**Background**

Water, food and chemical laboratories titrate samples in series. Someone stands by to change the beaker and rinse the electrode. Owners of a potentiometric titrator want an automatic twelve-place sample changer beside it. The buyer is a maker that sells laboratory instruments from a catalogue.

**Goals**

- Work through twelve samples unattended, in cups of about 200 mL with 25 mm stir bars, stirred during titration. Notice a missing cup.
- Carry the titrator's electrode (shaft 12 mm, at least 130 mm long), temperature probe (6 mm) and 3 mm dosing tips.
- Dip the electrode at least 15 mm into samples from 50 mL upwards.
- Rinse everything that dips with water, alcohol or dilute acetic acid, and keep the electrode wet when idle.
- Go from rinsing to dipped in the next sample within 20 s.

**Constraints**

- 150 units a year.
- Fits a bench 600 mm deep with plugs fitted, takes at most 650 mm of width with its leads, and stays under a shelf 700 mm above the bench in every position.
- At most 20 kg without samples.
- Carries 5 kg of samples and 0.5 kg of electrodes and fittings.
- 230 V mains through an IEC C14 inlet, 50 W. Nine-pin RS-232 to titrator and computer. IEC 61010-1 applies.
- The electrodes must not drop when power fails.
- A spilled cup must not reach live parts, and rinsing must stop before it overflows.
- Pumping parts, drive parts and control board can be changed with hand tools.
- The maker has its own assembly and test shop. Its suppliers cover casting, moulding, extrusion, machining, sheet metal, printing, rubber goods, coating and circuit boards.

The designer's answer:

## What twelve wet cups ask for

A 200 mL cup comes out 70 mm across the rim and 85 mm high. Three load cases follow:

- **Samples:** 5 kg, taken as if it all stood at one place.
- **Head:** 0.5 kg hanging well to one side of its guide.
- **Liquid:** a cup tipped over anywhere on top.

Power failure decides the lift, and stirring decides what may lie under a cup.

## Bringing cup and electrode together

| Option | At the brief's limits | Verdict |
|---|---|---|
| Straight row of cups | 12 × 84 mm = 1.0 m, against 650 mm | out |
| 3 × 4 rack, head on two long slides | about 335 × 250 mm, but needs twelve stirrers or one that travels | out |
| Turntable, head only lifts, rinse beaker on the table | a thirteenth place, with feed and drain on a turning part | out |
| Turntable, head lifts and swings to a fixed bath | one stirrer per station, fixed plumbing | chosen |

The cups stand on a circle of radius 161.5 mm. Their pitch is 2 × 161.5 × sin 15° = 83.6 mm, which leaves 13.6 mm between rims for fingers. The head reaches 120 mm from its own axis and swings 50° from bath to cup. The bath stands to the right of the table, where it adds nothing to the depth. With the table turning clockwise, a reflective sensor in the tower looks at the next cup before it reaches the titration place.

## A lift that stays up

A belt lift drops its load without current. So does a steep screw: an 8 mm lead on an 8 mm screw climbs at more than 0.3, well above the 0.1 to 0.2 of a greased nut. A Tr8 × 2 screw climbs at 2/(π × 7) = 0.09 and holds itself above that friction, so I fit no brake.

The column must slide and turn. A splined column would let both motors stand still, but it needs a spline with little play. Instead the whole upright frame turns, with the lift motor riding under it. Its bearings are 282 mm apart, so a head moment of 0.8 N·m loads each with only 3 N.

The column is 12 mm stainless. Fully raised, 186 mm of it stands above its bush. It bends by 800 × 186/(193,000 × 1,018) = 0.0008 rad, or 0.1 mm at the holder.

Lift travel is 180 mm, of which 179 mm is used. The lowest tips go from 133 mm above the bench in cup or bath to 312 mm, which is 66 mm over the bath's rim. The controller allows a swing only at the top.

## What the three drives must give

| Axis | Needed | Available |
|---|---|---|
| Table | 5 kg on the cup circle 0.13 kg·m², table under 0.05; to 20°/s in 0.2 s: 0.3 N·m | 1.2 N·m rated; 0.42 N·m motor through 20:120 teeth |
| Swing | under 0.02 kg·m²; to 30°/s in 0.2 s: about 0.05 N·m, plus lead drag | 1.0 N·m rated; same motor through 16:80 teeth |
| Lift | 12 N weight plus guide friction: about 35 N at the top, 16 N in the cup (estimate at friction 0.3, to be tested) | 50 N rated |

One table place is exactly 100 full motor steps. The lift is worst at the top because its guide bushes are then 63 mm apart, with the screw 50 mm behind the column. At the bottom they are 243 mm apart.

With 5 kg on one cup place, the spindle sees 50 N × 161.5 mm = 8 N·m. Its two 6002 bearings, 50 mm apart, take about 160 N each, against a static rating of about 2.8 kN.

## Stirring through a metal deck

Magnets turn 1.8 mm under the deck and under the plinth's lid, on which the bath stands. Ordinary steel there would short-circuit their field, so both sheets are austenitic stainless. A shallow seat centres each cup over the stirrer. The electrode's shaft starts 14 mm from the cup's axis and the bar sweeps 12.5 mm, so they pass with 1.5 mm as drawn. The electrode's lean in its rubber sleeve must still be worked out: 0.7° would use that up.

The tips stop 2.9 mm over the cup's floor, and lower ones would have too little room. In a cup with an even 1.7° taper from the same rim, 50 mL would cover them by only 50,000/3,170 − 2.9 = 12.9 mm, and 15 mm would take about 57 mL. The cup is therefore narrower up to a shoulder at 30 mm, above the cup sensor's beam. Its lower part is 58.6 mm wide inside on average, which leaves about 3 mm beside the electrode.

## Rinsing, and where spills go

Ten 1 mm jets in a ring at the bath's rim aim at the holder's ports. At 400 mL/min they run at 6,670/(10 × 0.785) = 850 mm/s. One pump feeds them and another drains the bath. Lowered, the longest tips stand about 70 mm deep when the bath is full to its sensor.

One level sensor stops the rinse; if it failed alone, the bath would run over. An overflow therefore leaves the bath between sensor and shower ring, and its 8 mm hose, drawn as far as the bench, falls past the plinth to the waste vessel. At 400 mL/min the elbow's 6.5 mm bore runs at 6,670/33 = 200 mm/s. That takes about 2.6 × 200²/(2 × 9,810) = 5 mm of head, and the rim is 33 mm above it.

The table's bearing housing rises 8 mm through the deck as a collar, and the hub's skirt overlaps it by 4 mm. The deck is folded up 8 mm at the rear and inside the tower. A silicone membrane seals the keys. The pump heads sit in a bay of their own, and a tray under them leads a leak out to the bench.

## Pieces at 150 a year

| Family | Material | Process, and what it asks |
|---|---|---|
| Chassis, bridge, sensor and stirrer brackets, tower frame | steel DC01, 2 mm, zinc | laser and fold; bend radius one thickness, relieved corners, pressed-in nuts |
| Shell, control panel, tower cover | steel DC01, 1.2 mm, powder | laser and fold; studs welded before coating |
| Deck, plinth wall and lid | stainless 304, 1.2 mm | laser and fold; no paint to chip in the wet area |
| Spindle, column, guide rods | stainless 303 | turned; column and rods ground for their bushes |
| Hub, table boss, bearing housings | aluminium 6061-T6 | turned; seats bored in one pass |
| Frame plates, carriage, arm, clamps | aluminium 6061-T6 | milled; related bores reamed in one set-up |
| Bath, electrode holder | PP | turned; bath welded from floor and tube |
| Table plates | PVC | routed |
| Cups (1,800 a year), keys (1,200) | PP, ABS | moulded; the cup tapers 1.7° a side |
| Door | smoked acrylic | laser-cut, fittings cemented |

Mass settles the cover gauge. The covers measure about 0.6 m², so 2 mm sheet would add 0.6 × 0.8 × 7.85 = 3.8 kg and take the machine past 20 kg.

Motors, pumps, belts, bearings, polymer bushes, optical sensors, the enclosed 24 V supply and the electrodes are bought.

## Leads that swing and lift

The mains cores run in a clipped sleeve, apart from low-voltage leads. Only 24 V and 5 V enter the tower and pump bay. Each lead to the swinging frame is clipped on both sides of a loop. Electrode leads and dosing lines pass a split clamp on the arm, then hang in a slack loop to a second one on the tower. Leads with plugs can therefore be laid in sideways.

## Building it and opening it again

Supply and control board go on the chassis first, then the table drive, swing pivot and frame, tower posts, side wall and pump wall. Plinth, shell and panel follow, then deck and tower cover, and last the bath, table and head.

Pumps unscrew from the front, through the door. The control board drops out of the floor on its tray once its plugs are pulled through the rear hatch. The pivot housing draws out downwards to free the swing belt. The deck comes off only after the tower cover.

## Check against the brief

| Target | Verdict |
|---|---|
| Twelve places, missing cup noticed | places met; sensing a clear cup by reflection to be tested, and stirring across the 12 mm from magnets to bar |
| 15 mm dip from 50 mL | met as drawn: 50,000/2,700 − tip gap 2.9 = 15.6 mm, and the electrode's own volume adds about 0.6 mm; tolerance of its hand-set height to be worked out |
| Electrode 12 mm, probe 6 mm, tips 3 mm | met: 14 mm port with a 12 mm sleeve, 6.2 mm ports, tips sleeved to 6 mm |
| Rinse all that dips; electrode kept wet | rinse to be tested, also with alcohol and acetic acid on the electrode's FKM sleeve; wet rest met, tips 72 mm deep in the filled bath |
| 20 s to the next sample | 179/30 + 50/30 + 179/30 = 13.6 s plus ramps; met |
| Bench 600 mm deep | met: 436 mm, about 505 with a mains plug |
| Width 650 mm with leads | met: about 580 mm |
| Shelf at 700 mm | met: 608 mm, head fully up |
| 20 kg | met: 17.5 kg |
| 5 kg and 0.5 kg | table bearings met; to be tested: sag of the PVC plate, 3 mm above the deck, under an uneven load, and lift friction. The sag must first be worked out with creep, and the plate thickened if it rubs |
| 230 V, 50 W; IEC 61010-1 | C14 inlet and two nine-pin RS-232 ports drawn; power to be worked out, as pumps and stirrers take 26 W before drives and losses; standard to be tested |
| No drop without power | the screw's friction should hold it; to be tested greased, when the margin is thinnest; if it creeps, the lift needs a brake |
| Spill; rinse overflow | to be tested, the overflow hose at 400 mL/min |
| Hand-tool service | met, but the swing frame must come out to change the lift motor, and the deck must come off to change the table motor |
| 150 a year | processes suit it; not costed |

Weak spots, all still open:

- One level sensor guards the bath. If it fails, the overflow keeps the bench dry only while its hose falls all the way to the waste vessel. A second sensor must be added to stop the rinse pump.
- The deck has no gutter, so spills run down a front that relies on its seals. The power switch therefore sits at the rear, beside the mains inlet, and no mains runs behind the front; it is harder to reach there. Unless the seals hold in the spill test, the deck must get a gutter.
- The main electrode is held at its height only by a rubber lip, with about 6 N. Its collar can't pass the port, but an electrode longer than 130 mm is set higher and could slip to the cup's floor; it needs a clamp ring above the holder.
- Alcohol can craze the acrylic door, so it must be wiped with water until it is changed to a plastic that stands alcohol, such as PP with its fittings welded, as cement won't hold on it.

design.py (build123d, millimetres) builds the pieces and their assembly, and ends with product, the parts list, where each made piece names the folder of its shop programs. Its other words: bodies: what moves as one, the first standing still; joins: how the copies of a body hold; joints: a tree, each at 0 in the pose drawn; stops: copies that meet at the end of a range; couples: gears, screws, belts and cables; cables: drawn only; order: each copy with the way it comes from, and how far; show: about six seconds of the product at work; bends: pressed aside as the other moves; in_place: wound, tied or threaded where it sits; carries: the load of its use; yearly: how many are made in a year; spec: the ratings, loads, sizes and flows of such a product; drives: what moves each axis; tools: tool points with their payload; unit: two parts of one bought reducer or screw. Part 1 of 5:

FILE: design.py
"""Twelve-place sample changer for a potentiometric titrator: turntable, swinging and lifting electrode head, rinse bath, two pumps."""
import math

from build123d import *

# The cabinet's panels share one datum, the bench under the table's axis; all other pieces have their own.

UP, DOWN, LEFT, RIGHT, FORE, AFT = (0, 0, 1), (0, 0, -1), (-1, 0, 0), (1, 0, 0), (0, -1, 0), (0, 1, 0)
STANDING, HANGING = (Align.CENTER, Align.CENTER, Align.MIN), (Align.CENTER, Align.CENTER, Align.MAX)
CUT = Mode.SUBTRACT

# Sheet and fasteners
SKIN, FRAME = 1.2, 2  # covers and frames; every bend has one thickness inside
SKIN_RELIEF, FRAME_RELIEF = 2 * SKIN + 0.6, 2 * FRAME + 0.6  # from a fold's outside to the end of its neighbour
PITCH = {3: 0.5, 4: 0.7, 5: 0.8, 6: 1, 8: 1.25}
CLEAR = {3: 3.4, 4: 4.5, 6: 6.6}
CLINCH = {3: (4.2, 6.3, 1.5), 4: (5.4, 7.9, 2)}  # shank, body, height
SUNK_HEAD = 9  # ISO 10642 M4
SLIP = 0.03  # off a shaft that is pushed into a reamed hole
PRESS, TIGHT = 0.04, 0.02  # on a turned shaft; off the bore for a dowel or a bearing
LEAD_IN = 0.4
BOARD_T = 1.6

# Cabinet
FOOT_H, FOOT_SEAT = 8, 2.2
FLOOR = FOOT_H + FRAME
DECK_L, DECK_R, DECK_F, REAR = -198, 206, -208, 218
DECK_Z, DECK_EDGE = 121, 14
BASE_L, FRONT, PANEL_R, PANEL_BACK = -183, -204, -27, -182
WALL_X, WALL_TOP = DECK_R - SKIN, 118  # the side wall's right face
RIM_Z = 28  # chassis flanges
BULKHEAD_Y = -132
PLINTH_R, PLINTH_F, PLINTH_Z, LID_EDGE = 322, -112, 105, 24
LID_NOTCH = (312, -16, 180)  # right, front and rear of the opening under the tower
TOWER_L, TOWER_R, TOWER_F, TOWER_Z = DECK_R + 0.2, PLINTH_R - SKIN, -20, 278
TOWER_GAP, TOWER_RETURN = 2, 19  # the cover squeezes its gaskets by a third
GASKET_T, GASKET_W = 3, 5
UPSTAND, DECK_TAB = 8, 211.4  # the deck is folded up at the rear and inside the tower
RAIL, RAIL_HOLES, RAIL_SCREW_Z = (300, 14, 24), (-130, 0, 130), 102  # they hold the deck down at the left and the rear
DRIP_TRAY, DRIP_TRAY_H, DRIP_TRAY_T, SILL = (-23, 187, -178, -133), 7.5, 1.5, -173  # its open front overhangs the floor's sill
WING_START, WING_END, WING_R, WING_TURN = (127, 183), (TOWER_L, 112), 170, 31
BOSS_PLATE = (212, 281, 12, 104)
HARNESS_HOLE, GROMMET_D = (180, 48), 25  # y and z in the side wall
VENT, VENT_PITCH, VENTS = (40, 3), 9, 8
HATCH, HATCH_AT, HATCH_OPENING, HATCH_HOLES = (200, 72), (24, 61), (172, 62), (186, 48)  # behind the main board

# Front
KEY_CENTRE, KEY_PITCH, KEY_GRID, KEY = (-118.5, 58.5), (23.5, 16), (4, 2), (20.6, 13.2)
KEY_TRAVEL, KEY_STEM, KEY_HEIGHT, KEY_PLAY, KEY_SKIRT = 0.3, 6.7, 12, 1.1, 1.5
BEZEL, BEZEL_WINDOW, BEZEL_T = (102, 39), (95, 32.5), 2
KEY_BOSS, KEY_GRIP, KEY_SEAL_T, KEY_SEAL_STRETCH = (8.8, 3.4), 0.12, 0.5, 0.5  # a membrane behind the panel keeps spills off the key board
PANEL_LAMPS = [(-164 + 8 * k, 86) for k in range(4)]
LAMP_HOLE, LAMP_H = 3.3, 12.3
STANDOFF_H, CAN_H = 10, 24
KEY_BOARD, KEY_BOARD_AT, KEY_BOARD_HOLES = (112, 62), (-118.5, 65), (104, 54)
DOOR_T, DOOR_GAP, DOOR_OPEN = 3, 0.4, 88  # open, its pull lies on the bench
DOOR_PIVOT, HINGE_W = (-197, 14), 8
CATCH_AT, CATCH_D, PULL_AT = (193, 97), 6, (188, 50)  # the catch holds with 5 N, so 12 N at the pull opens it
DOOR_RAIL_H, DOOR_RAIL_T = 19, 2
TOWER_LAMPS, TOWER_LAMP_PITCH, TOWER_LAMP_Z = 6, 9.5, 258
LAMP_BOARD, LAMP_BOARD_HOLES, LAMP_DEPTH = (78, 22), 68, 9.7

# Table
PLACES, CUP_CIRCLE, FIRST_CUP = 12, 161.5, 15
CUP_TOP, CUP_FOOT, CUP_H, CUP_WALL, CUP_HOLE = 70, 60, 85, 1, 69
CUP_SHOULDER = (30, 35, 2.5)  # its bottom, top and width: 50 mL stands deep enough under it, and the cup sensor looks under it too
CUP_LEAN = ((CUP_TOP - CUP_FOOT) / 2 - CUP_SHOULDER[2]) / CUP_H
CUP_RECESS, CUP_STAND_R = 0.6, 22.5  # the gate lies inside the standing ring
CUP_FLOOR = CUP_RECESS + CUP_WALL
CUP_SEAT = (57, 1.5)  # it centres the foot over the stirrer
CUP_TICKS, SAMPLE_H = (20, 37, 52, 67), 29  # 50 mL a tick
LOWER_D, LOWER_T, LOWER_Z = 394, 6, 124
UPPER_D, UPPER_T, POST_H = 402, 3, 48
POSTS, POST_CIRCLE, POST_D = 6, 108, 10
KNOB_D, KNOB_H, KNOB_X = 26, 27, 73
TABLE_TOP = LOWER_Z + LOWER_T
UPPER_Z = TABLE_TOP + POST_H
HUB_D, HUB_Z, HUB_H, HUB_SKIRT, HUB_SCREW_Z = 56, 125, 21, 6, 13.5
HUB_LAND, HUB_TOP_D = 8, 52  # a cone leads the table onto a land too short to wedge
DRIVE_PIN_R, DRIVE_PIN_D, HUB_PLAY = 20.5, 6, 0.1  # they set each cup within 0.9
DRIVE_PIN_OUT, DRIVE_SLOT, DRIVE_SINK = 12, 8, 11  # a table that stands on the pin is beyond the thumb screw's reach
BOSS_SCREW_R, BOSS_H = 38.5, 22

# Table drive
BRIDGE_X, BRIDGE_W, BRIDGE_Z, HAT_FOOT = (-125, 55), 84, 68, 25
SPINDLE_BEARING = (15, 32, 9)  # 6002
SPINDLE_SEATS, COLLAR_D, COLLAR_Z, SPINDLE_SCREW_R = (66, 116), 45, 129, 33
DECK_CLIP = (42.5, 1.75)  # groove and thickness, DIN 471 45
GASKET_Z = DECK_Z - SKIN - 2
TABLE_TEETH, TABLE_BELT = (20, 120), 160
BELT_PITCH, BELT_W, BELT_LAND = 2, 6, 0.254  # GT2
TABLE_WHEEL_Z, TABLE_WHEEL_HUB, TABLE_BELT_Z = 63, (28, 9), 49.5
DISC_D, DISC_Z = 104, 43.8
FLAG_R, FLAG_H, FLAG_W, FLAG_HOLES = 39, 27, 8, (10, 18)
SWING_FLAG_TIP = (3, 12)  # its fork sees it over 2.2 degrees each way; the probes clear the shower ring over 3.1
FORK_HOLES, FORK_EAR, INDEX_FORK_Y = 19, 3, -58.5
NEMA_SIDE, NEMA_HOLES, NEMA_PILOT, PINION_OUT = 42.3, 31, 22, 7  # NEMA 17

# Swing and lift
AXIS, REACH, PARK = (246, 58), 120, -86
SWING_RANGE, LIFT_RANGE = (-60, 10), (-72, 108)
BOSS_D, BOSS_TOP, BOSS_SCREW_CIRCLE, BOSS_PILOT = 44, 305, 18, 28
SWING_TEETH, SWING_BELT, SWING_MOTOR_Z, SWING_WHEEL_HUB = (16, 80), 140, 50, (24, 11)
SWING_BELT_Z = 31.5
PIVOT_BEARING, PIVOT_Z, PIVOT_PILOT, PIVOT_SCREW_R = (12, 28, 8), 13, 33, 21.5  # 6001
TOP_BEARING, TOP_BEARING_Z = (20, 32, 7), 296  # 6804
PLATE_T, BOTTOM_Z, TOP_Z = 8, 47, 262  # swing frame
ROD_D, ROD_AT, ROD_SEAT = 10, [(-13, 23), (13, 23)], 3
SCREW_Y, SCREW_LEAD, NUT_CIRCLE, NUT_POCKET = 50, 2, 8, 7  # Tr8 x 2
CARRIAGE_W, CARRIAGE_H, CARRIAGE_FRONT, BUFFER, LIFT_FORK_Y, LIFT_FLAG_Z = 42, 22, -12, 2, -24, 11
BUSH_WALL, COLUMN_BUSH, ROD_BUSH = 1, (12, 20), (10, 18)  # lengths and flanges
ROD_BUSH_SEAT = ROD_D + 2 * BUSH_WALL
CARRIAGE_Z = BOTTOM_Z + PLATE_T + BUFFER + BUSH_WALL - LIFT_RANGE[0]
STOP_R, STOP_ANGLE, STOP_D, STOP_H, STOP_PLAY, SWING_FLAG = 35, 105, 8, 7, 0.6, -45
CAP_SEAL_Z, CAP_SEAL = 306, (17.7, 1.5)
WIPER_D, WIPER_T = 20, 2
TOP_PLATE_FITS = JOURNAL_SEAT, STOP_SEAT = 18, 5 - TIGHT
FRAME_X, FRAME_Y, FRAME_TOP = (217, 287), (2, 144), TOWER_Z - SKIN  # tower frame

# Head
COLUMN_D, SPIGOT_D, BLOCK_SPIGOT, HANGER_D, HANGER_SPIGOT = 12, 10, 9, 10, 8
END_WASHER, HOLDER_FLOAT = (12, 4.3, 1.6), 0.15  # DIN 7349 M4; under the holder it seats on the rod, and leaves the plastics unloaded
DOWEL_D, ARM_DOWELS = 3, (-4.6, 4.6)
HOLDER_PIN, HOLDER_PIN_Z, HOLDER_SLOT = (-6, 10), 12, (3.1, 4)  # a cross pin in the rod clocks the holder
SADDLE_H, SADDLE_GRIP = 7.5, 4.3  # both lead clamps are split, and screws draw them shut
LINER_SQUEEZE, LEAD_OFFSET = 0.4, 1.55  # the four lines lie in a square 7.5 across, and the liner closes to 7
BLOCK_Z, BLOCK_H, BLOCK_W = 389, 10, 20
ARM_W, ARM_H, ARM_NOSE, ARM_SCREWS = 15, 20, 8, (-5, 5)
LEAD_CLAMP, LEAD_HOLE, LEAD_BUSH, LEAD_SCREWS = (10, 58, 22), (28, 11), (11, 7, 13), (9, 45)
LEAD_STEP, LEAD_CAP_L, LEAD_CAP_HOLES = 13, 28, 18
GUIDE_WIRE, GUIDE_SEAT, GUIDE_STEM, GUIDE_LEAN, GUIDE_KNEE, GUIDE_LOOP, GUIDE_EYE = 4, 12, (16, 38), 6, 10, 14, 300
HOLDER_D, HOLDER_H, HOLDER_Z, SLEEVE_D, SLEEVE_H = 64, 14, 320, 13, 21
PORTS = {"electrode": (20, -97, 14), "second": (20, 112, 12.2), "probe": (22, -138, 6.2), "burette": (22, -42, 6.2),
         "reagent": (0, 72, 6.2), "spare": (22, 180, 6.2), "hanger": (22.5, 35, HANGER_SPIGOT)}  # radius, angle, bore
LOCKED = {"probe": 3, "burette": 3, "spare": 0, "hanger": HANGER_SPIGOT / 2, "second": 0}  # ports with a lock screw, and the radius that it bears on
LONG_LOCK_L, LONG_LOCK_RELIEF = 30, (5, 17)  # a long screw from the rear locks the reagent nozzle
ELECTRODE_D, GRIP_LIP = 12, (17, 11.4, 3)  # outside, bore and height of the lip of the electrode's rubber sleeve
BEAD_SEAT = (16, 1.5)  # diameter and depth of the counterbore for that sleeve's bead
DIP, REAGENT_DIP = 116, 80  # under the holder: the tips pass beside the stir bar, to 3 above the cup's floor
SLEEVE_ENDS = (-36, -30)
SIDE_CLAMP, SIDE_CLAMP_HOLES, SIDE_CLAMP_AT = (30, 14), 21, (30, 270)
SOCKET_Y, SOCKET_Z, COUPLING_AT = 150, (187, 151), (190, 64)

# Rinsing
BATH_D, BATH_BORE, BATH_TOP, BATH_FLOOR_H, RING_LIP = 80, 70, 246, 14, 3
BATH_PIN_R, DRAIN_Z, DRAIN_ANGLE, FEED_Z, FEED_ANGLE, FEED_D = 31, 8, -87, 232, -60, 8
OVERFLOW_Z, OVERFLOW_ANGLE, OVERFLOW_D, OVERFLOW_BORE, OVERFLOW_HOSE = 213, 0, 10, 6.5, (12, 8)  # between the level sensor and the shower ring
BATH_PIN, BATH_PIN_HOLE, BATH_PIN_ANGLES = (7.8, 11.5), 8.2, (0, 165)  # the bath lifts off two pins, and fits one way
BATH_SEATS, BATH_SPIGOT_H = (71.5, 73), 6  # bored; the wider seat lets the lower seal pass the feed hole untouched
RING_H, RING_BORE, RING_PLAY, RING_SEALS, SEAL_ROOM = 25, 60, 0.3, (2, 16.5), 1.75  # cords of 2
RING_LIP_D, RING_FLAT = 88, 41  # fingers lift the ring by its lip; the flat faces the tower and clocks the jets
JET_D, JET_FACE = 1, 65  # 0.85 m/s at 400 mL/min
JETS = [("electrode", -12, 0), ("electrode", 12, 0), ("electrode", 160, 1), ("probe", 0, 0), ("probe", 162, 1), ("burette", 0, 0), ("burette", -162, 1),
        ("second", 0, 0), ("spare", 0, 0), ("reagent", -29, 0)]  # port, angle from it, and 1 if aimed across at its inner side
LEVEL_Z, LEVEL_NOSE, LEVEL_HOLES = 205, 11, 20  # the rinse stops here, 120 mL below the rim
PUMP_D, PUMP_H, PUMP_Z, PUMP_X, PUMP_TURN, PUMP_PORT = 78, 36, 57, (18, 158), (30, 195), (40, 12, 18)
PUMP_MOTOR_L, PUMP_HOLES = 64, 70
HOSE_OD, HOSE_ID, HOSE_BEND, BARB_L = 7, 4, 15, 10
UNION_AT = [(-183, 71), (-191, 38), (-183, 16)]  # y and z; the lower two stand 23 apart, for fingers and a socket
UNION_NUT, FEED_HOLE = (8, 13, 4), (-150, 100)
STIRRER_Z, STIRRER_HOLES, YOKE_Z, MAGNET_R = (100, 84), 17, 4, 11  # cup and bath

# Electrics
SUPPLY_AT, SUPPLY_HOLES, INLET_AT = (-120, 110), [(0, -27.5, 0), (0, 27.5, 0)], (-130, 75)
POWER_AT, POWER_BEZEL = (-90.5, 75), (24, 18)  # at the rear, as spills run down the front
SWITCH_SEAL = (1, 0.8)  # its gasket, free and squeezed
EARTH_X, EARTH_Y = -90, (203, 188, 173)
SERIAL_AT, SERIAL_HOLES, HATCH_VENTS_X = [(-40, 75), (5, 75)], 25, 70
TOWER_SOCKET_AT, TOWER_SOCKET_BODY, TOWER_SOCKET_HOLES = (260, 196), (29, 8), 40  # in the plinth's lid, just inside the tower's back
TOWER_SOCKET_FLANGE, TOWER_SOCKET_ENDS, TOWER_PLUG_TOP = 2, (-12, 10), 20
TOWER_POLES = {"cup sensor": -10, "lamps": -3.5, "level sensor": 3.5, "preamp": 10}
MAIN_BOARD, MAIN_BOARD_AT = (176, 124), (30, 137)
TRAY, TRAY_HOLES, TRAY_STANDOFF_H = (204, 136), (192, 100), 12
CLIP_W, CLIP_BORES, MAINS_D, WIRE_CLIP = 8, (6.4, 3.2), 7, (12, 5, 4)  # base, bore and height of its middle
SWITCH_FLAT = 7.3
MAIN_BOARD_HOLES = [(side * x, side * 57) for side in (-1, 1) for x in (-83, 27.5, 83)]
MAIN_PLUGS = {"table": (-50, -55), "swing": (-5, -55), "lift": (40, -55), "supply": (-81, 30), "keys": (-81, -22),
              "rinse": (81, -40), "drain": (81, -26), "cup stirrer": (81, -12), "bath stirrer": (81, 2), "preamp": (81, 20), "cup sensor": (81, 38),
              "computer": (-56, 55), "titrator": (-41, 55), "table forks": (-24, 55), "swing forks": (-5, 55), "lift forks": (14, 55), "lamps": (44, 55),
              "level sensor": (62, 55)}
PREAMP_BOARD, PREAMP_AT, PREAMP_HOLES = (56, 34), (186, 175), 48
KEY_PLUG, LAMP_PLUG, PREAMP_PLUG, PREAMP_PADS = (0, -25), (0, -7), (0, 9), [(12.5, -12.5), (-18, -13), (19, -12.5)]  # glass, probe, reference
PROBE_PIN_R = 2.2
CAN, CAN_AT, CAN_HOLES = (80, 72), (174, 175), (60, -10)
CAN_PORT = PREAMP_AT[0] + PREAMP_PLUG[1] - CAN_AT[0]
CUP_SENSOR_AT = (58, 152)


# ---------------------------------------------------------------- places
def polar(r, angle, centre=(0, 0)):
    return centre[0] + r * math.cos(math.radians(angle)), centre[1] + r * math.sin(math.radians(angle))


def facing(way, *points):
    """Places whose z points along way."""
    return [Plane(origin=p, z_dir=way).location for p in points]


def seat(origin, x, z):
    return Plane(origin=origin, x_dir=x, z_dir=z).location


def radial(r, angle, z):
    """A place whose z points away from the axis, with y up."""
    return seat((*polar(r, angle), z), (*polar(1, angle + 90), 0), (*polar(1, angle), 0))


def on(place, places):
    return [place * p for p in places]


def grid(size, z=0):
    return [(x * size[0] / 2, y * size[1] / 2, z) for x in (-1, 1) for y in (-1, 1)]


def ring(r, count, z=0, start=0):
    return [(*polar(r, start + k * 360 / count), z) for k in range(count)]


def behind(places, grip):
    """Where the nuts of these screws sit."""
    return [p * Location((0, 0, -grip), (180, 0, 0)) for p in places]


def point(place, x=0, y=0, z=0):
    return tuple((place * Pos(x, y, z)).position)


def heading(place, x=0, y=0, z=1):
    return tuple(round(v, 4) for v in Vector(point(place, x, y, z)) - place.position)


def pitch_radius(teeth):
    return teeth * BELT_PITCH / (2 * math.pi)


def centres(teeth, belt):
    """Distance of two pulleys under a taut belt."""
    (r1, r2), c = map(pitch_radius, teeth), belt * BELT_PITCH / 3
    for _ in range(20):
        a = math.asin((r2 - r1) / c)
        c = (belt * BELT_PITCH - math.pi * (r1 + r2) - 2 * a * (r2 - r1)) / (2 * math.cos(a))
    return c


BATH_AT = polar(REACH, PARK, AXIS)
AXIS_R, AXIS_ANGLE = math.hypot(*AXIS), math.degrees(math.atan2(AXIS[1], AXIS[0]))
WORK_ANGLE = AXIS_ANGLE - math.degrees(math.acos((AXIS_R ** 2 + CUP_CIRCLE ** 2 - REACH ** 2) / (2 * AXIS_R * CUP_CIRCLE)))
WORK_AT = polar(CUP_CIRCLE, WORK_ANGLE)  # the titration place
WORK_SWING = math.degrees(math.atan2(WORK_AT[1] - AXIS[1], WORK_AT[0] - AXIS[0])) - PARK
INDEX = WORK_ANGLE + FIRST_CUP  # the table stands this far short of its next place
HANGER_AT = polar(*PORTS["hanger"][:2], BATH_AT)
ARM_X, ARM_L, ARM_Z = HANGER_AT[0] - AXIS[0], AXIS[1] - HANGER_AT[1], BLOCK_Z + BLOCK_H
WING_CHORD = math.degrees(math.atan2(WING_END[1] - WING_START[1], WING_END[0] - WING_START[0]))
WING_CORNER = polar(math.dist(WING_START, WING_END) / 2 / math.cos(math.radians(WING_TURN / 2)), WING_CHORD + WING_TURN / 2, WING_START)
WING_MIDDLE = polar(WING_R / math.cos(math.radians(WING_TURN / 2)) - WING_R, WING_CHORD - 90, WING_CORNER)
TOWER_PLAN = [(WING_START[0], REAR), WING_START, WING_CORNER, WING_END, (TOWER_L, TOWER_F), (TOWER_R, TOWER_F), (TOWER_R, REAR)]

SWING = Pos(*AXIS)
BOTTOM_PLATE, TOP_PLATE, CARRIAGE = SWING * Pos(Z=BOTTOM_Z), SWING * Pos(Z=TOP_Z), SWING * Pos(Z=CARRIAGE_Z)
BLOCK, ARM, CLAMP_TOP = SWING * Pos(Z=BLOCK_Z), Pos(*HANGER_AT, ARM_Z), Pos(*HANGER_AT, ARM_Z + ARM_H)
HOLDER, BATH = Pos(*BATH_AT, HOLDER_Z), Pos(*BATH_AT, PLINTH_Z)
PORT = {name: HOLDER * Pos(*polar(r, angle), HOLDER_H) for name, (r, angle, _) in PORTS.items()}
TABLE_MOTOR = seat((-centres(TABLE_TEETH, TABLE_BELT), 0, BRIDGE_Z), RIGHT, DOWN)
SWING_MOTOR = seat((AXIS[0] - centres(SWING_TEETH, SWING_BELT), AXIS[1], SWING_MOTOR_Z), RIGHT, DOWN)
LIFT_MOTOR = BOTTOM_PLATE * Pos(0, SCREW_Y) * Rot(Z=180)
TABLE_WHEEL, SWING_WHEEL = seat((0, 0, TABLE_WHEEL_Z), RIGHT, DOWN), seat((*AXIS, BOTTOM_Z), LEFT, DOWN)
HOME = 90 - INDEX
FLAGS = [seat((*polar(FLAG_R, HOME), DISC_Z), (*polar(1, HOME), 0), DOWN),
         seat((*polar(FLAG_R, SWING_FLAG, AXIS), BOTTOM_Z), (*polar(1, SWING_FLAG), 0), DOWN),
         CARRIAGE * seat((0, CARRIAGE_FRONT, LIFT_FLAG_Z), LEFT, FORE)]
FORKS = [Pos(0, FLAG_R, FLOOR) * Rot(Z=90),
         *[Pos(*polar(FLAG_R, a, AXIS), FLOOR) * Rot(Z=a) for a in (SWING_FLAG, SWING_FLAG + WORK_SWING)],
         seat((0, INDEX_FORK_Y, DISC_Z + SKIN / 2), UP, AFT),
         BOTTOM_PLATE * Pos(0, LIFT_FORK_Y, PLATE_T), TOP_PLATE * seat((0, LIFT_FORK_Y, 0), LEFT, DOWN)]
STIRRERS = [Pos(*WORK_AT, STIRRER_Z[0]), Pos(*BATH_AT, STIRRER_Z[1]) * Rot(Z=180)]
STIRRER_REACH = (WALL_X - SKIN - WORK_AT[0], BATH_AT[0] - WALL_X)
PUMPS = [seat((x, BULKHEAD_Y, PUMP_Z), RIGHT, FORE) * Rot(Z=turn) for x, turn in zip(PUMP_X, PUMP_TURN)]
UNIONS = facing(RIGHT, *[(WALL_X, *spot) for spot in UNION_AT])
FEED_ELBOW = BATH * radial(BATH_D / 2, FEED_ANGLE, FEED_Z - PLINTH_Z)
OVERFLOW_ELBOW = BATH * radial(BATH_D / 2, OVERFLOW_ANGLE, OVERFLOW_Z - PLINTH_Z)
DRAIN_VALVE = BATH * radial(BATH_D / 2, DRAIN_ANGLE, DRAIN_Z)
TOWER_POSTS = [Pos(sum(FRAME_X) / 2, FRAME_Y[0], FLOOR), Pos(sum(FRAME_X) / 2, FRAME_Y[1], FLOOR) * Rot(Z=180)]
PANEL = seat((0, FRONT, 0), RIGHT, FORE)  # x and y on it are the product's x and z
KEY_SPOTS = [(KEY_CENTRE[0] + (i - (KEY_GRID[0] - 1) / 2) * KEY_PITCH[0], KEY_CENTRE[1] + (j - (KEY_GRID[1] - 1) / 2) * KEY_PITCH[1])
             for j in range(KEY_GRID[1]) for i in range(KEY_GRID[0])]
KEY_SWITCHES = [PANEL * Pos(*spot, -SKIN - STANDOFF_H) for spot in KEY_SPOTS]
KEY_BOARD_PLACE = PANEL * Pos(*KEY_BOARD_AT, -SKIN - STANDOFF_H - BOARD_T)
LAMP_ROW = seat((*WING_MIDDLE, TOWER_LAMP_Z), (*polar(1, WING_CHORD), 0), (*polar(1, WING_CHORD - 90), 0))
LAMP_SPOTS = [((k - (TOWER_LAMPS - 1) / 2) * TOWER_LAMP_PITCH, 0) for k in range(TOWER_LAMPS)]
LAMP_BOARD_PLACE = LAMP_ROW * Pos(Z=-LAMP_DEPTH - BOARD_T)
TRAY_PLACE = Pos(*MAIN_BOARD_AT, FOOT_H - FRAME)
MAIN_BOARD_PLACE = TRAY_PLACE * Pos(Z=TRAY_STANDOFF_H)
CLIPS = [BOTTOM_PLATE * seat((-22, SCREW_Y, PLATE_T / 2), FORE, LEFT), *[seat((FRAME_X[0], FRAME_Y[1] + 10.5, z), DOWN, LEFT) for z in (100, 240)],
         TOP_PLATE * seat((-22, 8, PLATE_T / 2), DOWN, LEFT)]  # each swinging lead is held on both sides of its loop
MAINS_CLIPS = [seat((BASE_L + 2 * SKIN + STANDOFF_H, 135, 80), DOWN, RIGHT)]
WIRE_CLIPS = {  # stuck on; the leads run along their y
    "Chassis-1": [seat((x, y, FLOOR), way, UP) for x, y, way in ((40, -60, FORE), (112, -30, RIGHT), (112, 45, RIGHT), (150, -4, FORE), (12, 58, RIGHT))],
    "Tower post-1": [seat((x, FRAME_Y[0], 24), UP, AFT) for x in (228, 258)],
    "Plinth wall-1": [seat((TOWER_R - SKIN, y, 72), UP, LEFT) for y in (20, 130)],
    "Tower shell-1": [seat((TOWER_R - SKIN, y, LEVEL_Z), UP, LEFT) for y in (20, 110)],
}
RAILS = [seat((BASE_L + 2 * SKIN, -20, DECK_Z - SKIN), FORE, UP), seat((-10, REAR - 2 * SKIN, DECK_Z - SKIN), LEFT, UP)]
LEVEL_SENSOR = seat((BATH_AT[0], TOWER_F + SKIN, LEVEL_Z), RIGHT, FORE)
BATH_PINS = [BATH * Pos(*polar(BATH_PIN_R, a)) for a in BATH_PIN_ANGLES]
HOLDER_KEY = PORT["hanger"] * Rot(Z=PORTS["hanger"][1] + 90)  # the cross pin lies along its x
FORK_GROMMET = facing(RIGHT, (WALL_X, FRAME_Y[0] + WIRE_CLIP[2], 24))[0]
PREAMP_PLACE = seat((TOWER_R - SKIN - STANDOFF_H, *PREAMP_AT), UP, LEFT)
CAN_PLACE = seat((TOWER_R - SKIN - CAN_H, *CAN_AT), UP, LEFT)
SOCKETS = facing(RIGHT, *[(TOWER_R, SOCKET_Y, z) for z in SOCKET_Z])
INLET = seat((INLET_AT[0], REAR - SKIN, INLET_AT[1]), LEFT, AFT)
HATCH_PLACE = seat((HATCH_AT[0], REAR - SKIN, HATCH_AT[1]), LEFT, AFT)
SERIALS = [seat((x, REAR - SKIN, z), LEFT, AFT) for x, z in SERIAL_AT]
TOWER_SOCKET = Pos(*TOWER_SOCKET_AT, PLINTH_Z)
LEAD_CAP = CLAMP_TOP * seat((0, *LEAD_HOLE), AFT, UP)
SUPPLY = Pos(*SUPPLY_AT, FLOOR)
DOOR_X = (PANEL_R + DOOR_GAP, WALL_X - SKIN - DOOR_GAP)
DOOR = Pos(0, *DOOR_PIVOT)
FEET = [(-160, -170), (194, -160), (285, -80), (290, 190), (150, 195), (-160, 195)]
CUPS = [Rot(Z=FIRST_CUP + k * 360 / PLACES) * Pos(CUP_CIRCLE, 0, TABLE_TOP - CUP_SEAT[1]) * Rot(Z=-90 - FIRST_CUP - k * 360 / PLACES) for k in range(PLACES)]

# Screws, each at the face that its head bears on
FOOT_SCREWS = facing(DOWN, *[(*p, FOOT_H - FOOT_SEAT) for p in FEET])
RIM_SCREWS = facing(LEFT, *[(BASE_L + SKIN, y, 20) for y in (-150, 20, 190)]) + facing(AFT, *[(x, REAR - SKIN, 20) for x in (-150, 10, 170)])
PLINTH_REAR_SCREWS = facing(AFT, (260, REAR - SKIN, 20))
WALL_SCREWS = facing(DOWN, *[(194, y, FOOT_H) for y in (-95, 5, 115, 195)])
PLINTH_SCREWS = facing(DOWN, (240, -101, FOOT_H), (311, -60, FOOT_H), (311, 180, FOOT_H))
INDEX_SCREWS = facing(DOWN, *[(x, INDEX_FORK_Y - 15, FOOT_H) for x in (-6, 6)])
BULKHEAD_SCREWS = facing(DOWN, *[(x, BULKHEAD_Y + 15, FOOT_H) for x in (0, 88, 170)])
BRIDGE_SCREWS = facing(DOWN, *[(x, y, FOOT_H) for x in (BRIDGE_X[0] - 15, BRIDGE_X[1] + 15) for y in (-28, 28)])
SADDLE_SCREWS = on(Pos(SWING_MOTOR.position.X, AXIS[1], FOOT_H), facing(DOWN, *grid((28, 86))))
POST_FOOT_HOLES = facing(DOWN, (-18, -13, -FRAME), (18, -13, -FRAME))
POST_TOP_HOLES = facing(FORE, (-18, -FRAME, 252), (18, -FRAME, 252))
POST_FOOT_SCREWS = [post * p for post in TOWER_POSTS for p in POST_FOOT_HOLES]
POST_TOP_SCREWS = [post * p for post in TOWER_POSTS for p in POST_TOP_HOLES]
PIVOT_SCREWS = on(SWING, facing(DOWN, *ring(PIVOT_SCREW_R, 3, FOOT_H - 3, 90)))
SUPPLY_SCREWS = on(SUPPLY * Pos(Z=-FRAME), facing(DOWN, *SUPPLY_HOLES))
TRAY_SCREWS = on(TRAY_PLACE, facing(DOWN, *grid(TRAY_HOLES)))
CLIP_SCREWS, MAINS_CLIP_SCREWS = ([clip * Pos(Z=2) for clip in clips] for clips in (CLIPS, MAINS_CLIPS))
MAIN_BOARD_SCREWS = on(MAIN_BOARD_PLACE, facing(UP, *[(*p, BOARD_T) for p in MAIN_BOARD_HOLES]))
FORK_SCREWS = [fork * Pos(x * FORK_HOLES / 2, 0, FORK_EAR) for fork in FORKS for x in (-1, 1)]
FLAG_SCREWS = [flag * Pos(-x, 0, SKIN) for flag in FLAGS for x in FLAG_HOLES]
DISC_SCREWS = facing(DOWN, (*polar(FLAG_R - FLAG_HOLES[0], HOME + 180), DISC_Z))
TIE_SCREWS = facing(RIGHT, (WALL_X, BULKHEAD_Y + 13, 60))
PANEL_LEFT_SCREWS = facing(LEFT, (BASE_L, -190, 26), (BASE_L, -190, 98))
PANEL_RIGHT_SCREWS = facing(RIGHT, (PANEL_R, -188, 34), (PANEL_R, -188, 98))
DECK_SCREWS = facing(RIGHT, (DECK_R, -172, 112.5), (DECK_R, -60, 112.5))
RAIL_SCREWS = [rail * p for rail in RAILS for p in facing(FORE, *[(x, -SKIN, RAIL_SCREW_Z - DECK_Z + SKIN) for x in RAIL_HOLES])]
LEVEL_SCREWS = [LEVEL_SENSOR * Pos(x * LEVEL_HOLES / 2, 0, SKIN) for x in (-1, 1)]
HATCH_SCREWS = [HATCH_PLACE * Pos(p) for p in grid(HATCH_HOLES, SKIN)]
TOWER_SOCKET_SCREWS = [TOWER_SOCKET * Pos(x * TOWER_SOCKET_HOLES / 2, 0, TOWER_SOCKET_FLANGE) for x in (-1, 1)]
LID_SCREWS = facing(LEFT, (WALL_X - SKIN, -92, 95.5), (WALL_X - SKIN, -54, 95.5))
BACK_SCREWS = facing(AFT, *[(x, REAR + SKIN, z) for x in (WING_START[0] + 10, TOWER_R - 10) for z in (140, 255)])
SKIRT_SCREWS = facing(AFT, (235, REAR + SKIN, 92), (295, REAR + SKIN, 92))
TOP_SCREWS = facing(UP, *[(x, y, TOWER_Z + SKIN) for x in (223, 274) for y in (19, 97)])
SIDE_CLAMP_PLACE = seat((TOWER_R + SADDLE_H, *SIDE_CLAMP_AT), AFT, RIGHT)
SIDE_CLAMP_SCREWS = [SIDE_CLAMP_PLACE * Pos(x * SIDE_CLAMP_HOLES / 2, 0, SADDLE_GRIP) for x in (-1, 1)]
LEAD_CAP_SCREWS = [LEAD_CAP * Pos(x * LEAD_CAP_HOLES / 2, 0, SADDLE_GRIP) for x in (-1, 1)]
COUPLING_SCREWS = facing(RIGHT, (TOWER_R + 4, *COUPLING_AT))
CUP_SENSOR_SCREWS = facing(LEFT, *[(TOWER_L, CUP_SENSOR_AT[0], CUP_SENSOR_AT[1] + z) for z in (-9, 9)])
INLET_SCREWS = [INLET * Pos(x, 0, 3) for x in (-20, 20)]
JACK_SCREWS = [port * Pos(x * SERIAL_HOLES / 2, 0, SKIN) for port in SERIALS for x in (-1, 1)]
KEY_BOARD_SCREWS = on(KEY_BOARD_PLACE, facing(DOWN, *grid(KEY_BOARD_HOLES)))
LAMP_BOARD_SCREWS = on(LAMP_BOARD_PLACE, facing(DOWN, (-LAMP_BOARD_HOLES / 2, 0, 0), (LAMP_BOARD_HOLES / 2, 0, 0)))
PREAMP_SCREWS = [PREAMP_PLACE * Pos(x * PREAMP_HOLES / 2, 0, BOARD_T) for x in (-1, 1)]
CAN_SCREWS = [CAN_PLACE * Pos(x * CAN_HOLES[0] / 2, CAN_HOLES[1], SKIN) for x in (-1, 1)]
STIRRER_WALL_SCREWS = [s * p for s, reach in zip(STIRRERS, STIRRER_REACH) for p in facing(RIGHT, (reach + SKIN, -9, -21), (reach + SKIN, 9, -21))]
STIRRER_SCREWS = [s * Pos(0, y * STIRRER_HOLES / 2, FRAME) for s in STIRRERS for y in (-1, 1)]
PUMP_SCREWS = [pump * Pos(0, y * PUMP_HOLES / 2, PUMP_H - 2) for pump in PUMPS for y in (-1, 1)]  # a pump comes out through the door
MOTOR_SCREWS = [motor * Pos(p) for motor in (TABLE_MOTOR, SWING_MOTOR) for p in grid((NEMA_HOLES, NEMA_HOLES), FRAME)]
LIFT_MOTOR_SCREWS = [LIFT_MOTOR * Pos(p) for p in grid((NEMA_HOLES, NEMA_HOLES), PLATE_T - 3.2)]
SPINDLE_SCREWS = facing(DOWN, *ring(SPINDLE_SCREW_R, 4, BRIDGE_Z - FRAME, 45))
BOSS_SCREWS = on(SWING, facing(DOWN, *ring(BOSS_SCREW_CIRCLE, 3, FRAME_TOP - FRAME, -90)))
ROD_SCREWS = on(BOTTOM_PLATE, facing(DOWN, *ROD_AT)) + on(TOP_PLATE, facing(UP, *[(*p, PLATE_T) for p in ROD_AT]))
NUT_SCREWS = on(CARRIAGE * Pos(0, SCREW_Y), facing(DOWN, *ring(NUT_CIRCLE, 4, NUT_POCKET - 3.5)))
BATH_SCREWS = behind(BATH_PINS, SKIN)
SUNK_TABLE_SCREWS = facing(DOWN, *ring(POST_CIRCLE, POSTS, LOWER_Z, 30), *ring(BOSS_SCREW_R, 3, LOWER_Z))
UPPER_SCREWS = facing(UP, *ring(POST_CIRCLE, POSTS, UPPER_Z + UPPER_T, 30)) + facing(DOWN, (KNOB_X, 0, UPPER_Z))
ARM_BOLTS = on(ARM, facing(UP, *[(0, ARM_L + y, 12) for y in ARM_SCREWS]))
LEAD_BOLTS = on(ARM, facing(DOWN, *[(0, y, 6) for y in LEAD_SCREWS]))
END_WASHERS = [BLOCK * Pos(Z=BLOCK_H), *facing(DOWN, (*HANGER_AT, HOLDER_Z))]
LOCK_SCREWS = [HOLDER * radial(max(PORTS[name][0] + half + 8, HOLDER_D / 2), PORTS[name][1], HOLDER_H / 2)
               for name, half in LOCKED.items()]
LONG_LOCK_SCREW = HOLDER * radial(3 + LONG_LOCK_L, PORTS["reagent"][1], HOLDER_H / 2)
# Set screws, each with its tip on a flat, but the guide's on the round wire
HUB_SET_SCREWS = [*facing(RIGHT, (6.5 + 8, 0, HUB_Z + HUB_SCREW_Z)), TABLE_WHEEL * radial(6.5 + 8, 0, TABLE_WHEEL_HUB[1] / 2)]
FRAME_SET_SCREWS = [SWING_WHEEL * radial(5 + 5, 0, SWING_WHEEL_HUB[1] / 2), BOTTOM_PLATE * radial(5 + 5, 180, PLATE_T / 2)]
HEAD_SET_SCREWS = [CARRIAGE * radial(4 + 5, -90, 4.5), BLOCK * radial(BLOCK_SPIGOT / 2 - 1 + 5, -90, BLOCK_H / 2), ARM * radial(3 + 5, 0, ARM_H / 2)]
PINION_SET_SCREWS = [motor * radial(2 + 4, 90, PINION_OUT + 3.5) for motor in (TABLE_MOTOR, SWING_MOTOR)]
YOKE_SET_SCREWS = [s * radial(1.1 + 4, 0, YOKE_Z + 3.5) for s in STIRRERS]
GUIDE_SET_SCREWS = [CLAMP_TOP * radial(GUIDE_WIRE / 2 + 4, -90, LEAD_CLAMP[2] - GUIDE_SEAT / 2)]

# Clinch nuts: the piece that they are pressed into, their size, their places
NUTS = {
    "Chassis nut": ("Chassis-1", 3, behind(FOOT_SCREWS, FOOT_SEAT + FRAME) + behind(RIM_SCREWS + PLINTH_REAR_SCREWS, SKIN + FRAME) + behind(FORK_SCREWS[:6], FORK_EAR + FRAME)
                    + behind(TRAY_SCREWS, 2 * FRAME) + behind(PIVOT_SCREWS, 3 + FRAME)),
    "Shell nut": ("Base shell-1", 3, behind(PANEL_LEFT_SCREWS, 2 * SKIN) + behind(INLET_SCREWS, 3 + SKIN) + behind(HATCH_SCREWS, 2 * SKIN)),
    "Side wall nut": ("Side wall-1", 3, behind(WALL_SCREWS, FRAME + SKIN) + behind(DECK_SCREWS, 2 * SKIN)),
    "Left rail nut": ("Deck rail-1", 3, behind(RAIL_SCREWS[:3], 2 * SKIN)),
    "Rear rail nut": ("Deck rail-2", 3, behind(RAIL_SCREWS[3:], 2 * SKIN)),
    "Bulkhead nut": ("Bulkhead-1", 3, behind(TIE_SCREWS + PANEL_RIGHT_SCREWS, SKIN + FRAME) + behind(PUMP_SCREWS, PUMP_H - 2 + FRAME)),
    "Bulkhead foot nut": ("Bulkhead-1", 4, behind(BULKHEAD_SCREWS, 2 * FRAME)),
    "Plinth nut": ("Plinth wall-1", 3, behind(PLINTH_SCREWS, FRAME + SKIN) + behind(SKIRT_SCREWS, 3 * SKIN) + behind(COUPLING_SCREWS, 4 + SKIN)),
    "Lid nut": ("Plinth lid-1", 3, behind(LID_SCREWS, 2 * SKIN) + behind(TOWER_SOCKET_SCREWS, TOWER_SOCKET_FLANGE + SKIN)),
    "Bridge nut": ("Bridge-1", 4, behind(BRIDGE_SCREWS, 2 * FRAME)),
    "Saddle nut": ("Motor saddle-1", 4, behind(SADDLE_SCREWS, 2 * FRAME)),
    "Index bracket nut": ("Index bracket-1", 3, behind(INDEX_SCREWS, 2 * FRAME) + behind(FORK_SCREWS[6:8], FORK_EAR + FRAME)),
    "Front post nut": ("Tower post-1", 4, behind(POST_FOOT_SCREWS[:2], 2 * FRAME)),
    "Rear post nut": ("Tower post-2", 4, behind(POST_FOOT_SCREWS[2:], 2 * FRAME)),
    "Clip nut": ("Tower post-2", 3, behind(CLIP_SCREWS[1:3], 2 + FRAME)),
    "Head plate nut": ("Head plate-1", 3, behind(TOP_SCREWS, 2 * SKIN + FRAME)),
    "Head flange nut": ("Head plate-1", 4, behind(POST_TOP_SCREWS, 2 * FRAME)),
    "Cup bracket nut": ("Cup stirrer bracket-1", 3, behind(STIRRER_WALL_SCREWS[:2], SKIN + FRAME)),
    "Bath bracket nut": ("Bath stirrer bracket-1", 3, behind(STIRRER_WALL_SCREWS[2:], SKIN + FRAME)),
    "Cover nut": ("Tower wing-1", 3, behind(BACK_SCREWS[:2], 2 * SKIN)),
    "Tower nut": ("Tower shell-1", 3, behind(BACK_SCREWS[2:], 2 * SKIN) + behind(SIDE_CLAMP_SCREWS, SADDLE_GRIP + SADDLE_H + SKIN)),
    "Lamp bracket nut": ("Lamp bracket-1", 3, behind(LAMP_BOARD_SCREWS, BOARD_T + SKIN)),
}


# ---------------------------------------------------------------- features
def block(x0, x1, y0, y1, z0, z1, mode=Mode.ADD):
    with Locations((x0, y0, z0)):
        Box(x1 - x0, y1 - y0, z1 - z0, align=Align.MIN, mode=mode)


def boss(d, z0, z1, at=(0, 0), mode=Mode.ADD):
    with Locations((*at, z0)):
        Cylinder(d / 2, z1 - z0, align=STANDING, mode=mode)


def holes(places, d, depth=8):
    with Locations(*[p * Pos(Z=0.01) for p in places]):
        Cylinder(d / 2, depth + 0.01, align=HANGING, mode=CUT)


def tapped(places, size, depth):
    """Blind threads, drilled three pitches deeper."""
    holes(places, size, depth)
    holes(places, round(size - PITCH[size], 1), depth + 3 * PITCH[size])


def sunk(places, depth):
    with Locations(*places):
        CounterSinkHole(CLEAR[4] / 2, SUNK_HEAD / 2, depth, 90)


def fitted(places, d, depth):
    """Reamed or milled to size, with a lead-in."""
    with Locations(*places):
        CounterSinkHole(d / 2, d / 2 + LEAD_IN, depth, 90)


def nut_holes(copy, own=Location()):
    for host, size, places in NUTS.values():
        if host == copy:
            holes(on(own.inverse(), places), CLINCH[size][0], FRAME + 0.1)


def cutouts(places, size, radius, depth=8):
    for place in places:
        with BuildSketch(Plane(place * Pos(Z=0.01))) as window:
            SlotOverall(*size) if 2 * radius >= size[1] else RectangleRounded(*size, radius)
        extrude(window.sketch, amount=-depth, mode=CUT)


def corner(sketch, at):
    return sketch.vertices().sort_by_distance((*at, 0))[0]


def fold(axis, start, end, points, t, rolls=None):
    """Folded sheet from start to end along axis. One face runs through points, and the metal lies to its left."""
    line = [Vector(*p) for p in points]
    left = [Vector(0, 0, 1).cross(b - a).normalized() for a, b in zip(line, line[1:])]
    far = [p + (a + b) * (t / (1 + a.dot(b))) for p, a, b in zip(line, left[:1] + left, left + left[-1:])]
    plane = {"X": Plane.YZ.offset(start), "Y": Plane.XZ.offset(-end), "Z": Plane.XY.offset(start)}[axis]
    with BuildSketch(plane) as section:
        Polygon(*[(p.X, p.Y) for p in line + far[::-1]], align=None)
        for k in range(1, len(line) - 1):
            inner, outer = (far[k], line[k]) if left[k - 1].cross(left[k]).Z > 0 else (line[k], far[k])
            radius = (rolls or {}).get(k, t)
            fillet(corner(section, (inner.X, inner.Y)), radius)
            fillet(corner(section, (outer.X, outer.Y)), radius + t)
    extrude(section.sketch, amount=end - start)


def turned(points, edge=0.5):
    """Revolves a half section (radius, z), given anticlockwise, with its outer corners broken."""
    with BuildSketch(Plane.XZ) as section:
        Polygon(*points, align=None)
        for a, b, c in zip(points[-1:] + points, points, points[1:] + points[:1]):
            u, v = Vector(*b) - Vector(*a), Vector(*c) - Vector(*b)
            if edge and b[0] > 0 and u.normalized().cross(v.normalized()).Z > 0.99 and min(u.length, v.length) > 1.9 * edge:
                chamfer(corner(section, b), edge)
    revolve(section.sketch, Axis.Z)


def groove(d0, d1, z0, z1):
    with BuildSketch(Plane.XZ) as section:
        with Locations((d0 / 2, z0)):
            Rectangle((d1 - d0) / 2, z1 - z0, align=Align.MIN)
    revolve(section.sketch, Axis.Z, mode=CUT)


def plate(points, t, radius, z=0, mode=Mode.ADD):
    with BuildSketch(Plane.XY.offset(z)) as outline:
        Polygon(*points, align=None)
        if radius:
            fillet(outline.vertices(), radius)
    extrude(outline.sketch, amount=t, dir=UP, mode=mode)


def rectangle(x0, x1, y0, y1):
    return [(x0, y0), (x1, y0), (x1, y1), (x0, y1)]


def vents(place):
    cutouts([place * Pos(0, (k - (VENTS - 1) / 2) * VENT_PITCH) for k in range(VENTS)], VENT, VENT[1] / 2)


def stop_slot(top, t, spare=0):
    """The way of the swing's stop pin."""
    short = math.degrees(STOP_PLAY / STOP_R)
    with BuildSketch(Plane.XY.offset(top)) as slot:
        with BuildLine(mode=Mode.PRIVATE):
            way = CenterArc(AXIS, STOP_R, STOP_ANGLE + SWING_RANGE[0] + short, SWING_RANGE[1] - SWING_RANGE[0] - 2 * short)
        SlotArc(way.edge(), STOP_D + 2 * (STOP_PLAY + spare))
    extrude(slot.sketch, amount=-t, mode=CUT)


def motor_slots(motor):
    """The motor slides 1.5 each way to tighten its belt."""
    cutouts([motor * Pos(p) for p in grid((NEMA_HOLES, NEMA_HOLES), FRAME)], (CLEAR[3] + 3, CLEAR[3]), CLEAR[3] / 2)
    cutouts([motor * Pos(Z=FRAME)], (NEMA_PILOT + 3.4, NEMA_PILOT + 0.4), NEMA_PILOT)


# ---------------------------------------------------------------- cabinet
def make_chassis():
    left, rear = BASE_L + 2 * SKIN, REAR - 2 * SKIN
    x0, y1, nose, step = left + FRAME_RELIEF, rear - FRAME_RELIEF, PANEL_R - SKIN - FRAME, PLINTH_F + SKIN
    with BuildPart() as part:
        plate([(x0, FRONT + 3), (nose, FRONT + 3), (nose, SILL), (WALL_X, SILL), (WALL_X, step), (TOWER_R, step), (TOWER_R, y1), (x0, y1)], FRAME, 0, FOOT_H)
        fold("Y", PANEL_BACK + 7, y1, [(left, RIM_Z), (left, FOOT_H), (left + 10, FOOT_H)], FRAME)
        fold("X", x0, TOWER_R - FRAME_RELIEF, [(rear - 10, FOOT_H), (rear, FOOT_H), (rear, RIM_Z)], FRAME)
        holes(WALL_SCREWS + PLINTH_SCREWS + INDEX_SCREWS + SUPPLY_SCREWS, CLEAR[3])
        holes(BULKHEAD_SCREWS + BRIDGE_SCREWS + SADDLE_SCREWS + POST_FOOT_SCREWS, CLEAR[4])
        holes(facing(DOWN, *[(*point(p)[:2], FOOT_H) for p in MOTOR_SCREWS]), 8)  # a key reaches the motor screws, to tighten the belts
        cutouts([Pos(*MAIN_BOARD_AT, FLOOR)], (MAIN_BOARD[0] + 4, MAIN_BOARD[1] + 4), 2)
        holes([SWING * Pos(Z=FLOOR)], PIVOT_PILOT + 0.2)
        nut_holes("Chassis-1")
        vents(Pos(-100, -95, FLOOR))
    return part.part


def make_board_tray():
    """It comes out of the floor with the main board, once the plugs are pulled through the rear hatch, and lets a hand in to the supply and the belts."""
    with BuildPart() as part:
        with BuildSketch():
            RectangleRounded(*TRAY, 4)
        extrude(amount=FRAME)
        holes(facing(DOWN, *grid(TRAY_HOLES)), CLEAR[3])
        holes([Pos(*p, FRAME) for p in MAIN_BOARD_HOLES], CLINCH[3][0])
    return part.part

def make_base_shell():
    left, rear = BASE_L + SKIN, REAR - SKIN
    with BuildPart() as part:
        fold("Z", FOOT_H, DECK_Z - SKIN, [(WALL_X, rear), (left, rear), (left, FRONT + 3.6)], SKIN)
        holes(RIM_SCREWS + RAIL_SCREWS, CLEAR[3])
        nut_holes("Base shell-1")
        cutouts([INLET], (27.5, 32), 2)  # IEC C14 inlet
        with BuildSketch(Plane(POWER * Pos(Z=-SWITCH_SEAL[1]))) as keyed:  # the flat keeps the switch from turning
            Circle(8.1)
            split(bisect_by=Plane.XZ.offset(-SWITCH_FLAT - 0.1))
        extrude(keyed.sketch, amount=-SKIN, mode=CUT)
        cutouts([HATCH_PLACE], HATCH_OPENING, 4)
    return part.part


def make_rear_hatch():
    """It carries both serial ports. With it off, a hand reaches every plug of the main board while the machine stands on its feet."""
    own = HATCH_PLACE.inverse()
    with BuildPart() as part:
        with BuildSketch():
            RectangleRounded(*HATCH, 3)
        extrude(amount=SKIN)
        cutouts([own * port * Pos(Z=SKIN) for port in SERIALS], (18, 9.5), 2)  # nine-pin D-sub
        holes(on(own, JACK_SCREWS + HATCH_SCREWS), CLEAR[3])
        vents(own * seat((HATCH_VENTS_X, REAR, HATCH_AT[1]), UP, AFT))
    return part.part


def make_side_wall():
    x0, rear, foot = WALL_X - SKIN, REAR - 2 * SKIN, FLOOR + SKIN_RELIEF
    catch_y, catch_z = FRONT + DOOR_T + 3, CATCH_AT[1] - 9
    with BuildPart() as part:
        block(x0, WALL_X, FRONT, rear - FRAME_RELIEF, foot, WALL_TOP)
        block(x0, WALL_X, rear - FRAME_RELIEF, rear - 0.2, RIM_Z + 2, WALL_TOP)
        block(x0, WALL_X, TOWER_F + 2, rear - 0.2, WALL_TOP, DECK_Z - SKIN)  # carries the deck under the tower
        block(x0, WALL_X, FRONT, PLINTH_F, FLOOR, foot)
        block(x0, WALL_X, FRONT, SILL - 0.5, FOOT_H, FLOOR)  # in front of the floor, round the lowest union
        fold("Y", PLINTH_F + 2, rear - FRAME_RELIEF, [(WALL_X - 19, FLOOR), (WALL_X, FLOOR), (WALL_X, FLOOR + 10)], SKIN)
        block(WALL_X - 20, WALL_X, AXIS[1] - 38, AXIS[1] + 38, FLOOR, 44, CUT)  # the swing belt passes here
        block(x0, WALL_X, FRONT, catch_y + SKIN_RELIEF, catch_z - 1.5, WALL_TOP, CUT)
        fold("Z", catch_z, WALL_TOP, [(CATCH_AT[0] - 9, catch_y), (WALL_X, catch_y), (WALL_X, catch_y + 8)], SKIN)  # the door's magnet holds on this
        holes(TIE_SCREWS + LID_SCREWS + STIRRER_WALL_SCREWS, CLEAR[3])
        nut_holes("Side wall-1")
        holes(UNIONS, 8.2)
        holes([*facing(RIGHT, (WALL_X, *FEED_HOLE)), FORK_GROMMET], 9)
        holes(facing(RIGHT, (WALL_X, *HARNESS_HOLE)), GROMMET_D)
        holes(facing(RIGHT, (WALL_X, *DOOR_PIVOT)), 3.3)
    return part.part


def make_bulkhead():
    left, right = PANEL_R - SKIN, WALL_X - SKIN
    with BuildPart() as part:
        fold("Z", FLOOR + FRAME_RELIEF, DECK_Z - SKIN, [(left, -194), (left, BULKHEAD_Y), (right, BULKHEAD_Y), (right, BULKHEAD_Y + 20)], FRAME)
        fold("X", left + 8, right - 20, [(BULKHEAD_Y, FLOOR + 10), (BULKHEAD_Y, FLOOR), (BULKHEAD_Y + 23, FLOOR)], FRAME)
        block(left - FRAME, left, -194, BULKHEAD_Y - FRAME, FLOOR, FLOOR + FRAME_RELIEF)  # the wall reaches the floor beside its foot
        block(right - 18, right - 2 * FRAME, BULKHEAD_Y, BULKHEAD_Y + FRAME, FLOOR, FLOOR + FRAME_RELIEF)
        holes(PUMPS, 39)
        nut_holes("Bulkhead-1")
    return part.part


def tray_room(wall, top):
    """The drip tray's outside, less wall at its floor, sides and back."""
    left, right, front, back = DRIP_TRAY
    lean = math.tan(math.radians(5))
    inset = (DRIP_TRAY_H - wall) * lean + wall * math.hypot(1, lean)
    with BuildPart(mode=Mode.PRIVATE) as room:
        with BuildSketch(Plane.XY.offset(FLOOR + wall)):
            Polygon(*rectangle(left + inset, right - inset, front - 20, back - inset), align=None)
        extrude(amount=top - wall, taper=-5)
        fillet(room.edges() - room.edges().group_by(Axis.Z)[-1], 4 - wall)
    return room.part


def make_drip_tray():
    """It leads a leak of the pumps out to the bench, where it is seen."""
    with BuildPart() as part:
        add(tray_room(0, DRIP_TRAY_H))
        add(tray_room(DRIP_TRAY_T, DRIP_TRAY_H + 1), mode=CUT)
        split(bisect_by=Plane((0, DRIP_TRAY[2], 0), z_dir=AFT))
    return part.part


def make_control_panel():
    with BuildPart() as part:
        fold("Z", FOOT_H, DECK_Z - SKIN, [(BASE_L, PANEL_BACK), (BASE_L, FRONT), (PANEL_R, FRONT), (PANEL_R, PANEL_BACK)], SKIN)
        cutouts([PANEL * Pos(*spot) for spot in KEY_SPOTS], (KEY[0] + KEY_PLAY, KEY[1] + KEY_PLAY), 1)
        holes([PANEL * Pos(*spot) for spot in PANEL_LAMPS], LAMP_HOLE)
        holes(PANEL_LEFT_SCREWS + PANEL_RIGHT_SCREWS, CLEAR[3])
        holes(facing(RIGHT, (PANEL_R, *DOOR_PIVOT)), 3.3)
    return part.part


def make_deck():
    """Spills leave it at the front and the sides: it is folded up over the sockets at the rear, and inside the tower."""
    low, high, under, top = DECK_Z - DECK_EDGE, DECK_Z - 2 * SKIN, DECK_Z - SKIN, DECK_Z + UPSTAND
    left, front, split_y, rim_end = DECK_L + SKIN_RELIEF, DECK_F + SKIN_RELIEF, TOWER_F + 0.4, WING_START[0] - GASKET_W / 2
    with BuildPart() as part:
        block(left, DECK_R - SKIN_RELIEF, front, REAR - SKIN_RELIEF, under, DECK_Z)
        fold("Y", front, REAR - SKIN_RELIEF, [(left + 5, DECK_Z), (DECK_L, DECK_Z), (DECK_L, low)], SKIN)
        fold("X", left, DECK_R - SKIN_RELIEF, [(front + 5, DECK_Z), (DECK_F, DECK_Z), (DECK_F, low)], SKIN)
        fold("Y", front, split_y, [(DECK_R, low), (DECK_R, DECK_Z), (DECK_R - 10, DECK_Z)], SKIN)
        fold("Y", split_y + SKIN, REAR, [(DECK_R - 10, under), (DECK_TAB, under), (DECK_TAB, top)], SKIN)
        fold("X", left, rim_end, [(REAR - 10, under), (REAR, under), (REAR, top)], SKIN)
        block(rim_end + SKIN, DECK_R, REAR - 10, REAR, under, DECK_Z)
        block(DECK_L, DECK_R, DECK_F, DECK_F + SKIN, low, high)  # the edges close the front corners
        for x in (DECK_L, DECK_R - SKIN):
            block(x, x + SKIN, DECK_F + SKIN + 0.4, front, low, high)
        holes([Pos(Z=DECK_Z)], COLLAR_D + 1.5)
        holes(DECK_SCREWS, CLEAR[3])
    return part.part


def make_deck_rail():
    """It is spot-welded under the deck, and screwed to the shell."""
    length, width, height = RAIL
    with BuildPart() as part:
        fold("X", -length / 2, length / 2, [(width, 0), (0, 0), (0, -height)], SKIN)
        nut_holes("Deck rail-1", RAILS[0])
    return part.part


def make_wing_gasket():
    """It lies on the deck under the tower's wing, and covers the reliefs at both its ends."""
    half, front = GASKET_W / 2, TOWER_F + SKIN + 0.2
    with BuildPart() as part:
        with BuildSketch(Plane.XY.offset(DECK_Z)) as outline:
            line = [Vector(*p) for p in (*TOWER_PLAN[:4], (TOWER_L, front))]
            left = [Vector(0, 0, half).cross((b - a).normalized()) for a, b in zip(line, line[1:])]
            mitres = [(a + b) / (1 + a.dot(b) / half ** 2) for a, b in zip(left[:1] + left, left + left[-1:])]
            inside, outside = ([tuple(p + m * side)[:2] for p, m in zip(line, mitres)] for side in (1, -1))
            tongue = [(TOWER_L - half - 1, front + 6), (TOWER_L - half - 1, TOWER_F - 3), (DECK_R, TOWER_F - 3), (DECK_R, front)]
            Polygon(*outside[:-1], (TOWER_L - half, front + 10), *tongue, *inside[::-1], align=None)
            fillet(corner(outline, inside[2]), WING_R + half)
            fillet(corner(outline, outside[2]), WING_R - half)
        extrude(amount=GASKET_T, dir=UP)
    return part.part


def make_lid_gasket():
    """It lies on the plinth's lid, along the side wall and under the tower's front and right walls."""
    front, right, start, end = TOWER_F - 1, TOWER_R + 0.2, PLINTH_F + SKIN_RELIEF, REAR - SKIN_RELIEF
    with BuildPart() as part:
        plate([(WALL_X, start), (WALL_X + GASKET_W, start), (WALL_X + GASKET_W, front), (right, front), (right, end), (right - GASKET_W, end),
               (right - GASKET_W, front + GASKET_W), (WALL_X, front + GASKET_W)], GASKET_T, 0, PLINTH_Z)
    return part.part
